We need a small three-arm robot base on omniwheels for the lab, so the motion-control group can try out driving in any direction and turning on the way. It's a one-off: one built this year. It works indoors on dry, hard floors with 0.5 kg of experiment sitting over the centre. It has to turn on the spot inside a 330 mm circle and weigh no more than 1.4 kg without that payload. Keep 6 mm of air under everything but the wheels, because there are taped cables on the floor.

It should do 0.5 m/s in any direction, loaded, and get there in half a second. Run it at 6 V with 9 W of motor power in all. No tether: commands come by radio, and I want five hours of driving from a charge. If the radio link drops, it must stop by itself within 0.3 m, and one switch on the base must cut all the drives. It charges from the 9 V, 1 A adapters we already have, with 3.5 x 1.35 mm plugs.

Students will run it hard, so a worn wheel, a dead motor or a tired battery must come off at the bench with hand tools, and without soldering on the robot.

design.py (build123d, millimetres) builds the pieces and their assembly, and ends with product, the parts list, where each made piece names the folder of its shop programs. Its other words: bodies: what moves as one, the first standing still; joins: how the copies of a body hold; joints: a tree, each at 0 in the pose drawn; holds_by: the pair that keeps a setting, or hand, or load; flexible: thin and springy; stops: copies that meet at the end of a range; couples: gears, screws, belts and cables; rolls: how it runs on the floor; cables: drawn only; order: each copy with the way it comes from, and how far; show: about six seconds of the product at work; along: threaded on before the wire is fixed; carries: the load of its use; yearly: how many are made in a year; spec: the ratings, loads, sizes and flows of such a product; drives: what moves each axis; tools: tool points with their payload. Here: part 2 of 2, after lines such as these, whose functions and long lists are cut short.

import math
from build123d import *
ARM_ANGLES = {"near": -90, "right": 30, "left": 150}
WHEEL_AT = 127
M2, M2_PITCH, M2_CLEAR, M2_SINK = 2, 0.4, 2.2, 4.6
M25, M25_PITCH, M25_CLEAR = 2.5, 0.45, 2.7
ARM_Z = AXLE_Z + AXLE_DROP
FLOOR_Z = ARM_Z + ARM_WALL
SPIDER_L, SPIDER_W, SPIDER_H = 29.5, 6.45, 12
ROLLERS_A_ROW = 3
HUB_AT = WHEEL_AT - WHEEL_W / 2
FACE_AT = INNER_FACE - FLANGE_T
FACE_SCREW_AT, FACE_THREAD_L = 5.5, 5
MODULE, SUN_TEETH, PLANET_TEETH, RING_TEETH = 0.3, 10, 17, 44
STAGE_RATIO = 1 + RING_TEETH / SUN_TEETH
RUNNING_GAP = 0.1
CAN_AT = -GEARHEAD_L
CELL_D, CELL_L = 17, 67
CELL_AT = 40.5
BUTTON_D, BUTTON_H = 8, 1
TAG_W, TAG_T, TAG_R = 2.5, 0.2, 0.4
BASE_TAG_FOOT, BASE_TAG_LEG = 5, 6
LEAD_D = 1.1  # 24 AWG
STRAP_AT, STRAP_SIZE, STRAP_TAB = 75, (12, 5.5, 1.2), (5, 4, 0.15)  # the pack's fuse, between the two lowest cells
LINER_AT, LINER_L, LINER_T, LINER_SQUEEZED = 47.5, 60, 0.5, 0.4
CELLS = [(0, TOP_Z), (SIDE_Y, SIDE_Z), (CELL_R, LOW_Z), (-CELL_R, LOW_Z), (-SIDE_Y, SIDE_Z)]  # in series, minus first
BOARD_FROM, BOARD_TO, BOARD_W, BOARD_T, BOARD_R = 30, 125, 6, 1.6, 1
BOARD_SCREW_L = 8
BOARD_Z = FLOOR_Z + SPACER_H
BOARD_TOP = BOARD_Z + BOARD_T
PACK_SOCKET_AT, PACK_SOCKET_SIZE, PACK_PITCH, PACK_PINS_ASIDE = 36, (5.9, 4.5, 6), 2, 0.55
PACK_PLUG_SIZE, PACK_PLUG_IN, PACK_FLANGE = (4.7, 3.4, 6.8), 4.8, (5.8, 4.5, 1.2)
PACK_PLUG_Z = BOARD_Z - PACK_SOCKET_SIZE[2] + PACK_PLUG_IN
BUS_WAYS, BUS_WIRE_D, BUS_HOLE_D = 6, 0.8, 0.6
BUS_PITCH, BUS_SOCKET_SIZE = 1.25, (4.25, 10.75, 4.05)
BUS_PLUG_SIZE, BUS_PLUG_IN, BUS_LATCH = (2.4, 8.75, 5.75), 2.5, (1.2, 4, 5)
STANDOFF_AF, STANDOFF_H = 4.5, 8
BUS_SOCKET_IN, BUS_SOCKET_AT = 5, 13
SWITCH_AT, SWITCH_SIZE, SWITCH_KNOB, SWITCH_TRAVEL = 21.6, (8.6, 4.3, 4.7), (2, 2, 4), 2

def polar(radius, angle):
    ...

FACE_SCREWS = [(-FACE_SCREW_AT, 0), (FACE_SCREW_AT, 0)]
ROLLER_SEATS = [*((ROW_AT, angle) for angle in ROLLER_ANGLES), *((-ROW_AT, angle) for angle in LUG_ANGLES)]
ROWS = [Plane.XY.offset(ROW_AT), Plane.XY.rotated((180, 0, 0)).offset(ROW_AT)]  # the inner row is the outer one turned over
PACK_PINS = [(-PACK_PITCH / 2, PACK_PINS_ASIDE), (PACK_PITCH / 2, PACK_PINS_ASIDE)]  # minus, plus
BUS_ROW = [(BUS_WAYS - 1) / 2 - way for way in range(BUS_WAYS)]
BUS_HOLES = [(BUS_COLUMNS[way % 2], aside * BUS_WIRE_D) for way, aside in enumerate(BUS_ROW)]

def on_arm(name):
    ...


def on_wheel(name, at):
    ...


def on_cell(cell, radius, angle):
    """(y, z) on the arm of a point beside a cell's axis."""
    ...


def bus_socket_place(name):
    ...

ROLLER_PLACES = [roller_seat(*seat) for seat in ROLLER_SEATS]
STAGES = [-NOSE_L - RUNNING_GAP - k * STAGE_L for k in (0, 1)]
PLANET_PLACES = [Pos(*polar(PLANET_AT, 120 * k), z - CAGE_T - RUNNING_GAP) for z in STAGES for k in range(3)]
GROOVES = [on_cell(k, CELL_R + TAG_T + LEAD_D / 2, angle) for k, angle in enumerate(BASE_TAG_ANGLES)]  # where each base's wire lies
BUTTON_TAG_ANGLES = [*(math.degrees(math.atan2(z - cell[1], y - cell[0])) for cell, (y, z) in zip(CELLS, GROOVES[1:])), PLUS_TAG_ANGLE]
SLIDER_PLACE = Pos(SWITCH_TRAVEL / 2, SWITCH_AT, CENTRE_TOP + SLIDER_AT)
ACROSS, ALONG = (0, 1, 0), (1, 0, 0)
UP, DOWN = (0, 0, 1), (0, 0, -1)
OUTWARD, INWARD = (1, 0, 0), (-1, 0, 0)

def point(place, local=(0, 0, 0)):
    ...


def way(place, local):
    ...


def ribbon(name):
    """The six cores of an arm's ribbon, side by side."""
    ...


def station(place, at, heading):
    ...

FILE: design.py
def pack_wires(name):
    """Four links from a button to the next cell's base, the middle one through the fuse, and the two leads to the pack plug.

    They are soldered to the tags on the bench, so that the pack is a limp string that goes round the arm and comes off it whole.
    Each joint at a base is shrunk over; buttons, tags and bases get a coat of clear insulating varnish
    """
    face, bend = CELL_AT - TAG_T - LEAD_D / 2, 3 * LEAD_D
    on_base = [((CELL_AT + CELL_L - BASE_TAG_LEG / 2, *groove), OUTWARD) for groove in GROOVES]
    on_button = [((face, *on_cell(k, BUTTON_D / 2, angle)), (0, *polar(1, angle))) for k, angle in enumerate(BUTTON_TAG_ANGLES)]

    def into(cell, groove):
        """From a button's tag over the rim into a groove."""
        aim = Vector(groove) - Vector(CELLS[cell])
        angle = math.degrees(math.atan2(aim.Y, aim.X))
        return [on_button[cell], ((face, *on_cell(cell, aim.length - bend, angle)), (0, *polar(1, angle))), ((face + bend, *groove), OUTWARD)]

    strap_z, strap_reach = ARM_Z - LINER_T - (STRAP_SIZE[2] + STRAP_TAB[2] + LEAD_D) / 2, (STRAP_SIZE[0] + STRAP_TAB[0]) / 2
    under_screw = (0, BOARD_TOP - BOARD_SCREW_L - LEAD_D / 2 - RUNNING_GAP)
    links = [[*into(k, GROOVES[k + 1]), on_base[k + 1]] for k in (0, 1, 3)]
    links += [[*into(2, under_screw), ((LINER_AT, *under_screw), OUTWARD), ((STRAP_AT - strap_reach, 0, strap_z), OUTWARD)],
              [((STRAP_AT + strap_reach, 0, strap_z), OUTWARD), on_base[3]]]

    def into_plug(pin):
        """Down beside the arm and up into the plug, in a loop that lets the plug come out."""
        x, y = PACK_SOCKET_AT + pin[0], pin[1]
        back, swing = PACK_PLUG_Z - PACK_PLUG_SIZE[2], (y - GROOVES[0][0]) / 2
        return [((x, y - 2 * swing, back), DOWN), ((x, y - swing, back - swing), ACROSS), ((x, y, back), UP)]

    minus_x = PACK_SOCKET_AT + PACK_PINS[0][0]
    minus = [(on_base[0][0], INWARD), ((CELL_AT, *GROOVES[0]), INWARD), ((minus_x, GROOVES[0][0], GROOVES[0][1] + minus_x - CELL_AT), DOWN), *into_plug(PACK_PINS[0])]
    plus = [on_button[-1], *into_plug(PACK_PINS[1])]
    return [{"d": LEAD_D, "finish": "#5a1512 plastic" if run is plus else "black plastic", "through": [station(on_arm(name), *at) for at in run]}
            for run in (*links, minus, plus)]


# The middle line of each bus lead under its arm, and its heading there
BUS_DRAPES = {"near": [((26.5, 0, 43.5), INWARD)], "right": [((27, 1.5, 43.5), (-2, 1, 0)), ((21.5, 4, 43), (-5, 2, -1))],
              "left": [((27, -1.5, 43.5), (-2, -1, 0)), ((21.5, -4, 43), (-5, -2, -1))]}


def bus_lead(name):
    """Six wires from a drive board, down through the window, round the centre board's edge and up into the plug."""
    here, socket = on_arm(name), bus_socket_place(name)
    edge, back = BUS_SOCKET_IN + 2 * BUS_WIRE_D, BUS_PLUG_IN - BUS_SOCKET_SIZE[2] - BUS_PLUG_SIZE[2]
    return [{"d": BUS_WIRE_D, "finish": "#5c5c66 plastic", "through": [
        station(here, (*hole, BOARD_Z), DOWN), station(here, (*hole, ARM_Z), DOWN),
        *(station(here, (x, y + aside * BUS_WIRE_D, z), heading) for (x, y, z), heading in BUS_DRAPES[name]),
        station(socket, (edge, aside * BUS_WIRE_D, BOARD_T), DOWN), station(socket, (edge, aside * BUS_PITCH, back), DOWN),
        station(socket, (edge / 2, aside * BUS_PITCH, back - edge / 2), INWARD), station(socket, (0, aside * BUS_PITCH, back), UP)]}
        for hole, aside in zip(BUS_HOLES, BUS_ROW)]


# ---------------------------------------------------------------- product

GEARMOTOR = "coreless DC motor 16 mm 6 V 3 W with planetary gearbox 29:1, 16-line encoder and 6-way ribbon"
SWITCH = "slide switch OS102011MS2Q 12 V 0.1 A, with detent"
RATIO = STAGE_RATIO**2
MOTOR_RATED, MOTOR_RPM, EFFICIENCY = 0.0024, 12000, 0.81  # N m, and rpm without load
MOTOR_AMPS, LIMIT_AMPS = 0.55, 1.47  # rated, and where the bridge holds it
PACK_VOLTS = 6
PAYLOAD_KG = 0.5
ROLLERS = len(ROLLER_SEATS)
SWITCH_PARTS = ["Switch slider-1", "Switch-1"]


def copies(piece, name, each=1):
    """The copies of a piece on one arm."""
    first = list(ARM_ANGLES).index(name) * each
    return [f"{piece}-{first + k + 1}" for k in range(each)]


def one(piece, name):
    return copies(piece, name)[0]


def ties(name):
    return [one("Upper tie", name), one("Lower tie", name)]


def rollers(name):
    """For each roller of a wheel: its name, place, tread, core and pin."""
    parts = (copies(piece, name, ROLLERS) for piece in ("Roller tread", "Roller core", "Roller pin"))
    return [(f"{name} roller {k + 1}", on_wheel(name, WHEEL_AT) * seat, *rest) for k, (seat, *rest) in enumerate(zip(ROLLER_PLACES, *parts))]


def planets(name):
    """For each planet of a gearhead: its name, place, copy and the body that carries it."""
    carriers = [f"{name} wheel"] * 3 + [f"{name} middle carrier"] * 3
    return [(f"{name} planet {k + 1}", on_wheel(name, FACE_AT) * place, copy, carrier)
            for k, (place, copy, carrier) in enumerate(zip(PLANET_PLACES, copies("Planet", name, 6), carriers))]


def hinge(body, on, place):
    return {"name": body, "type": "hinge", "on": on, "moves": body, "at": point(place), "axis": way(place, UP)}


def arm_bodies(name):
    return {
        f"{name} wheel": [*(one(p, name) for p in ("Omniwheel carrier", "Hub", "Set screw", "Axle pin", "Thrust washer", "Output shaft")),
                          *copies("Carrier cap", name, len(ROWS)), *copies("Lug screw", name, ROLLERS), *copies("Roller pin", name, ROLLERS)],
        f"{name} rotor": [one("Motor rotor", name), one("Encoder disc", name)],
        f"{name} middle carrier": [one("Middle carrier", name)],
        **{body: [copy] for body, _, copy, _ in planets(name)},
        **{body: [tread, core] for body, _, tread, core, _ in rollers(name)},
    }


def arm_joints(name):
    return [hinge(f"{name} wheel", "frame", on_wheel(name, WHEEL_AT)),
            hinge(f"{name} rotor", "frame", on_wheel(name, FACE_AT + CAN_AT)),
            hinge(f"{name} middle carrier", "frame", on_wheel(name, FACE_AT + STAGES[1])),
            *(hinge(body, carrier, place) for body, place, _, carrier in planets(name)),
            *(hinge(body, f"{name} wheel", place) for body, place, *_ in rollers(name))]


def arm_couples(name):
    wheel, middle = f"{name} wheel", one("Middle carrier", name)
    spin = -RING_TEETH / PLANET_TEETH
    return [{"follows": f"{name} rotor", "drive": f"{name} middle carrier", "ratio": STAGE_RATIO, "between": [one("Motor rotor", name), middle], "unit": True},
            {"follows": f"{name} middle carrier", "drive": wheel, "ratio": STAGE_RATIO, "between": [middle, one("Output shaft", name)], "unit": True},
            *({"follows": body, "drive": carrier, "ratio": spin, "between": [copy, one("Output shaft", name) if carrier == wheel else middle], "unit": True}
              for body, _, copy, carrier in planets(name))]


def arm_joins(name):
    cells, board = copies("Cell", name, len(CELLS)), one("Drive board", name)
    return [[one("Bush", name), one("Bracket", name), "press"], [one("Axle pin", name), one("Hub", name), "press"],
            *([core, tread, "press"] for _, _, tread, core, _ in rollers(name)),
            *([ring, cell, "glue"] for ring, cell in zip(copies("End ring", name, len(CELLS)), cells)),  # self-adhesive
            *([tag, cell, "weld"] for kind in ("Button tag", "Base tag") for tag, cell in zip(copies(kind, name, len(CELLS)), cells)),  # spot welds
            *([tie, cell, "tie"] for tie in ties(name) for cell in cells),
            *([one(part, name), one(on, name), "glue"] for part, on in (("Liner", "Arm"), ("Pack fuse", "Liner"), ("Base pad", "Bracket"))),  # self-adhesive tape
            *([one(part, name), board, "solder"] for part in ("Pack socket", "Motor header")), [one("Bus socket", name), "Centre board-1", "solder"],
            # The plugs hold by their contact springs, the bus plug also by its latch, and pull out by hand
            *([one(plug, name), one(socket, name), "press"] for plug, socket in (("Pack plug", "Pack socket"), ("Ribbon plug", "Motor header"), ("Bus plug", "Bus socket")))]


def put(what, place, heading, travel):
    return {"put": what if isinstance(what, list) else [what], "from": way(place, heading), "travel": travel}


def arm_steps(name):
    """One complete arm, built aside."""
    here, hub = on_arm(name), on_wheel(name, HUB_AT)
    gearmotor = [*(one(p, name) for p in ("Gearhead housing", "Output shaft", "Middle carrier", "Motor can", "Motor magnet", "Motor rotor",
                                          "Brush cap", "Encoder cap", "Encoder board", "Encoder disc")),
                 *copies("Gearhead sleeve", name, 2), *copies("Planet", name, 6)]
    wheel = [{"put": [one("Omniwheel carrier", name)]}]
    for k, (cap, side) in enumerate(zip(copies("Carrier cap", name, len(ROWS)), (OUTWARD, INWARD))):
        row = slice(k * ROLLERS_A_ROW, (k + 1) * ROLLERS_A_ROW)
        for body, place, tread, core, pin in rollers(name)[row]:
            wheel += [{"group": body, "steps": [{"put": [tread]}, put(core, place, UP, 25), put(pin, place, UP, 30)]}, put(f"@{body}", here, side, 15)]
        wheel += [put(cap, here, side, 15), put(copies("Lug screw", name, ROLLERS)[row], here, side, 15)]
    drive = [{"put": gearmotor}, put(one("Motor flange", name), here, OUTWARD, 15), put(copies("Gearhead screw", name, 2), here, OUTWARD, 15),
             {"group": f"{name} hub", "steps": [{"put": [one("Hub", name)]}, put(one("Axle pin", name), here, OUTWARD, 12), put(one("Thrust washer", name), here, INWARD, 5)]},
             put(f"@{name} hub", here, OUTWARD, 12), put(one("Set screw", name), hub, ACROSS, 8)]
    board = [{"put": [one("Drive board", name)]}, put(one("Motor header", name), here, UP, 8), put(one("Pack socket", name), here, DOWN, 8)]
    pack = []
    parts = zip(*(copies(piece, name, len(CELLS)) for piece in ("Cell", "End ring", "Button tag", "Base tag")))
    for (y, _), (cell, ring, button_tag, base_tag) in sorted(zip(CELLS, parts), key=lambda each: each[0][1]):  # from the lowest up
        tagged = [{"put": [cell]}, put(ring, here, INWARD, 5), put(button_tag, here, INWARD, 5), put(base_tag, here, OUTWARD, 10)]
        pack += [{"group": f"tagged {cell}", "steps": tagged}, put(f"@tagged {cell}", here, (0, math.copysign(1, y), 0) if y else UP, 30)]
    return [{"put": [one("Bracket", name)]},
            put(one("Bush", name), here, INWARD, 50),
            {"group": f"{name} wheel", "steps": wheel}, put(f"@{name} wheel", here, DOWN, 40),
            {"group": f"{name} drive", "steps": drive}, put(f"@{name} drive", here, INWARD, 45),
            put(copies("Flange screw", name, 2), here, INWARD, 10),
            put(one("Arm", name), here, UP, 15), put(copies("Bracket screw", name, 2), here, UP, 20),
            put(copies("Board spacer", name, 2), here, UP, 15),
            {"group": f"{name} board", "steps": board}, put(f"@{name} board", here, UP, 20),
            put(copies("Board screw", name, 2), here, UP, 15), put(one("Board nut", name), here, DOWN, 5),
            put(one("Base pad", name), here, INWARD, 10),
            {"put": [one("Liner", name)], "in_place": "wound"},
            {"put": [one("Pack fuse", name)], "path": [[0, 0, -5], way(here, (0, 20, 0))]},
            *pack,
            {"put": ties(name), "in_place": "tied"},
            put(one("Ribbon plug", name), here, UP, 15)]


def order():
    steps = [{"put": ["Spider-1"]}]
    for name in ARM_ANGLES:
        here = on_arm(name)
        steps += [{"group": f"{name} arm", "steps": arm_steps(name)}, put(f"@{name} arm", here, DOWN, 45),
                  put(copies("Spider screw", name, 2), here, UP, 20), put([one("Spider nut", name), one("Standoff", name)], here, DOWN, 10)]
    sockets, plugs, screws = ([one(piece, name) for name in ARM_ANGLES] for piece in ("Bus socket", "Bus plug", "Centre screw"))
    board = [{"put": ["Centre board-1"]}, put([*sockets, "Charging jack-1"], Pos(), DOWN, 8), put(SWITCH_PARTS, Pos(), UP, 8)]
    return [*steps, {"group": "centre board", "steps": board}, put("@centre board", Pos(), DOWN, 35), put(screws, Pos(), DOWN, 10),
            put(plugs, Pos(), DOWN, 10),
            *({"put": [one("Pack plug", name)], "path": [[0, 0, -PACK_SOCKET_SIZE[2]], way(on_arm(name), (0, -30, 0))]} for name in ARM_ANGLES)]


def thread(d, pitch, start, end, male=False):
    return {"male": male, "d": d, "pitch": pitch, "from": list(start), "to": list(end)}


def unit(finish, material, grams, **more):
    return {"bought": GEARMOTOR, "finish": finish, "material": material, "grams": grams, **more}


product = {
    "name": "Three-arm omniwheel robot",
    "yearly": 1,
    "pieces": {
        "Spider": {"folder": "spider", "material": "aluminium 6061-T6", "finish": "aluminium"},
        "Arm": {"folder": "arm", "material": "aluminium 6063-T6", "finish": "aluminium"},
        "Bracket": {"folder": "bracket", "material": "aluminium 6063-T6", "finish": "aluminium"},
        "Bush": {"folder": "bush", "material": "phosphor bronze", "finish": "bronze"},
        "Motor flange": {"folder": "motor_flange", "material": "aluminium 6061-T6", "finish": "black anodised aluminium"},
        "Hub": {"folder": "hub", "material": "aluminium 6061-T6", "finish": "aluminium"},
        "Omniwheel carrier": {"folder": "omniwheel_carrier", "material": "PA12", "finish": "#26282b plastic"},
        "Carrier cap": {"folder": "carrier_cap", "material": "PA12", "finish": "#26282b plastic"},
        "Roller tread": {"folder": "roller_tread", "material": "TPU", "finish": "#b5281c plastic"},
        "Roller core": {"folder": "roller_core", "material": "acetal (POM)", "finish": "black plastic"},
        "Button tag": {"folder": "button_tag", "material": "nickel silver", "finish": "nickel"},
        "Base tag": {"folder": "base_tag", "material": "nickel silver", "finish": "nickel"},
        "Drive board": {"folder": "drive_board", "material": "FR4", "finish": "black plastic"},
        "Centre board": {"folder": "centre_board", "material": "FR4", "finish": "black plastic"},
        "Spider screw": {"bought": "ISO7380 M2.5x16", "finish": "stainless steel"},
        "Spider nut": {"bought": "ISO4032 M2.5", "finish": "stainless steel"},
        "Standoff": {"bought": "hexagon standoff M2.5 x 8, tapped through", "finish": "stainless steel", "material": "stainless steel 303", "grams": 0.8,
                     "threads": [thread(M25, M25_PITCH, (0, 0, 0), (0, 0, STANDOFF_H))]},
        "Centre screw": {"bought": "ISO7380 M2.5x5", "finish": "stainless steel"},
        "Bracket screw": {"bought": "ISO7380 M2.5x5", "finish": "stainless steel"},
        "Flange screw": {"bought": "ISO4762 M2x5", "finish": "blackened steel"},
        "Gearhead screw": {"bought": "ISO10642 M2x8"},
        "Set screw": {"bought": "ISO4026 M3x3"},
        "Axle pin": {"bought": "ISO2338 3x12"},
        "Roller pin": {"bought": "needle roller 2 x 23.8, flat ends, length h13", "finish": "steel", "material": "bearing steel 100Cr6", "grams": 0.58},
        "Lug screw": {"bought": "TAPPING 2.2x9.5", "finish": "blackened steel"},
        "Thrust washer": {"bought": "NYLON M6"},
        "Gearhead housing": unit("black paint", "steel", 19, threads=[thread(M2, M2_PITCH, (*at, 0), (*at, -FACE_THREAD_L)) for at in FACE_SCREWS]),
        "Gearhead sleeve": unit("bronze", "sintered bronze", 0.6),
        "Output shaft": unit("steel", "hardened steel", 3),
        "Middle carrier": unit("steel", "hardened steel", 2),
        "Planet": unit("steel", "hardened steel", 0.5),
        "Motor can": unit("nickel", "steel", 8),
        "Motor magnet": unit("blackened steel", "magnet alloy", 8),
        "Motor rotor": unit("copper", "copper", 4),
        "Brush cap": unit("#9aa19a plastic", "PBT", 1.5),
        "Encoder cap": unit("#9aa19a plastic", "PBT", 1),
        "Encoder board": unit("green plastic", "FR4", 0.4),
        "Encoder disc": unit("black plastic", "bonded ferrite", 0.7),
        "Cell": {"bought": "NiMH cell 4/3A 17 x 67, 1.2 V 3800 mAh, in a clear insulating sleeve", "finish": "nickel", "material": "nickel-plated steel", "grams": 51},
        "End ring": {"bought": "self-adhesive insulating ring 16.5 x 8.5 x 0.25", "finish": "#7d776c plastic", "material": "card", "grams": 0.05},
        "Pack fuse": {"bought": "resettable PTC battery strap 15 V, 2 A hold, in an adhesive sleeve", "finish": "black plastic", "grams": 0.4},
        "Base pad": {"bought": "self-adhesive insulating card 25 x 16 x 0.5", "finish": "black plastic", "material": "card", "grams": 0.25},
        "Liner": {"bought": "double-sided self-adhesive EPDM rubber tape 0.5 x 60", "finish": "#55565a rubber", "material": "rubber EPDM", "grams": 1.4},
        "Upper tie": {"bought": "cable tie 3.6 x 200, cut off", "finish": "#d8d2bc plastic", "material": "PA6", "grams": 0.8, "flexible": True},
        "Lower tie": {"bought": "cable tie 3.6 x 200, trimmed", "finish": "#d8d2bc plastic", "material": "PA6", "grams": 0.8, "flexible": True},
        "Board spacer": {"bought": "nylon spacer 4 x 2.2 x 2", "finish": "white plastic", "material": "PA6", "grams": 0.02},
        "Board screw": {"bought": "nylon screw M2x8", "finish": "black plastic", "material": "PA6", "grams": 0.03,
                        "threads": [thread(M2, M2_PITCH, (0, 0, 0), (0, 0, -BOARD_SCREW_L), male=True)]},
        "Board nut": {"bought": "ISO4032 M2", "finish": "stainless steel"},
        "Switch": {"bought": SWITCH, "finish": "steel", "grams": 0.5},
        "Switch slider": {"bought": SWITCH, "finish": "black plastic", "grams": 0.05},
        "Charging jack": {"bought": "DC socket 3.9 x 1.35, surface mount, 18 V 5 A", "finish": "black plastic", "material": "PBT", "grams": 0.7},
        "Bus socket": {"bought": "socket JST GH BM06B, 6-way 1 A", "finish": "white plastic", "material": "PA6", "grams": 0.25},
        "Bus plug": {"bought": "latching plug JST GHR-06, 6-way 1 A", "finish": "white plastic", "material": "PA6", "grams": 0.1},
        "Pack socket": {"bought": "socket JST PH B2B, 2-way 2 A", "finish": "white plastic", "material": "PA6", "grams": 0.2},
        "Pack plug": {"bought": "plug JST PHR-2, 2-way 2 A", "finish": "white plastic", "material": "PA6", "grams": 0.1},
        "Motor header": {"bought": "pin header 2 x 4, 2.54, low profile, 3 A, pin 8 pulled", "finish": "black plastic", "grams": 0.4},
        "Ribbon plug": {"bought": "IDC ribbon plug DIN 41651 2 x 5, 2.5 A, ways 8 to 10 blanked", "finish": "#9c9c98 plastic", "material": "PBT", "grams": 1.4},
    },
    "bodies": {"frame": ["Spider-1"], **{body: parts for name in ARM_ANGLES for body, parts in arm_bodies(name).items()}, "main switch": SWITCH_PARTS[:1]},
    "joins": [*(join for name in ARM_ANGLES for join in arm_joins(name)), *([part, "Centre board-1", "solder"] for part in ("Switch-1", "Charging jack-1"))],
    "joints": [*(joint for name in ARM_ANGLES for joint in arm_joints(name)),
               {"name": "main switch", "type": "slide", "on": "frame", "moves": "main switch", "at": point(SLIDER_PLACE), "axis": [1, 0, 0],
                "range": [-SWITCH_TRAVEL, 0], "holds_by": SWITCH_PARTS}],
    "stops": [{"joint": "main switch", "at": end, "between": SWITCH_PARTS} for end in (-SWITCH_TRAVEL, 0)],
    "couples": [couple for name in ARM_ANGLES for couple in arm_couples(name)],
    "drives": [{"joint": f"{name} wheel", "by": [one("Motor can", name), one("Motor rotor", name)], "rated": round(MOTOR_RATED * RATIO * EFFICIENCY, 3),
                "peak": round(MOTOR_RATED * LIMIT_AMPS / MOTOR_AMPS * RATIO * EFFICIENCY, 2), "speed": round(6 * MOTOR_RPM / RATIO), "brake": False} for name in ARM_ANGLES],
    "tools": [{"on": "Spider-1", "at": [0, 0, FLOOR_Z + SPIDER_H], "payload_kg": PAYLOAD_KG}],
    "carries": [{"on": ["Spider-1"], "newtons": 10 * PAYLOAD_KG}],
    "rolls": {"along": [1, 0, 0], "wheels": [[f"{name} wheel", one("Omniwheel carrier", name), *copies("Roller tread", name, ROLLERS)] for name in ARM_ANGLES]},
    # Each arm has its own pack and drive board; a bus lead (GND, CHARGE, FEED, ON, BUS, RUN) joins each to the centre board. It runs without a tether.
    # Rail PACK: five NiMH cells, 6 V 3.8 Ah, with a resettable 2 A fuse in their middle link, by two leads and the pack plug (2 A).
    # Rail VM: PACK through a MOSFET, which conducts while the main switch grounds ON and a supervisor finds the pack above 4.9 V.
    # Rail 3V3: each board's regulator, 3.3 V 250 mA: on VM for controller, gates and encoder (15 mA), on FEED for the radio and its lamp (15 mA).
    # Rail FEED: the three VM, each through a resettable 0.1 A fuse and a diode, by the bus leads to the centre board.
    # Motor: H-bridge DRV8213 (4 A) on VM, by ribbon cores 1 and 2 (2.5 A); 0.55 A rated, chopped at 1.47 A, 1.7 A at most when braking.
    #   The ATtiny1616 reads that current and VM: it folds back to 0.55 A after 2 s at the limit, and stops the robot at 5.3 V.
    # Encoder: 3V3 and ground by cores 4 and 6; channels A and B by cores 5 and 3 to two inputs of the ATtiny1616.
    # Commands: by radio to the centre board, which shares them out on BUS.
    # Stop button: on the operator's radio. It, 0.1 s without a command, or an arm that doesn't answer, drops RUN on all three boards;
    #   two gates on each then take the bridge from the controller and short the winding, which brakes. There is no holding brake.
    #   The main switch, worked by a finger between the right and the left arm, cuts all three VM.
    # Charging: a 9 V 1 A adapter in the jack feeds CHARGE; each pack takes 0.2 A for 24 hours through its own current limiter and diode.
    # The operator's radio and the adapter are left out.
    "cables": [cable for name in ARM_ANGLES for cable in (*ribbon(name), *pack_wires(name), *bus_lead(name))],
    "order": order(),
    "show": [{"move": {"roll": 200}, "seconds": 2}, {"move": {"roll": -100}, "seconds": 3}, {"move": {"roll": 0}, "seconds": 1}],
    "spec": {"grams": 1200, "volts": PACK_VOLTS, "watts": 9},
}
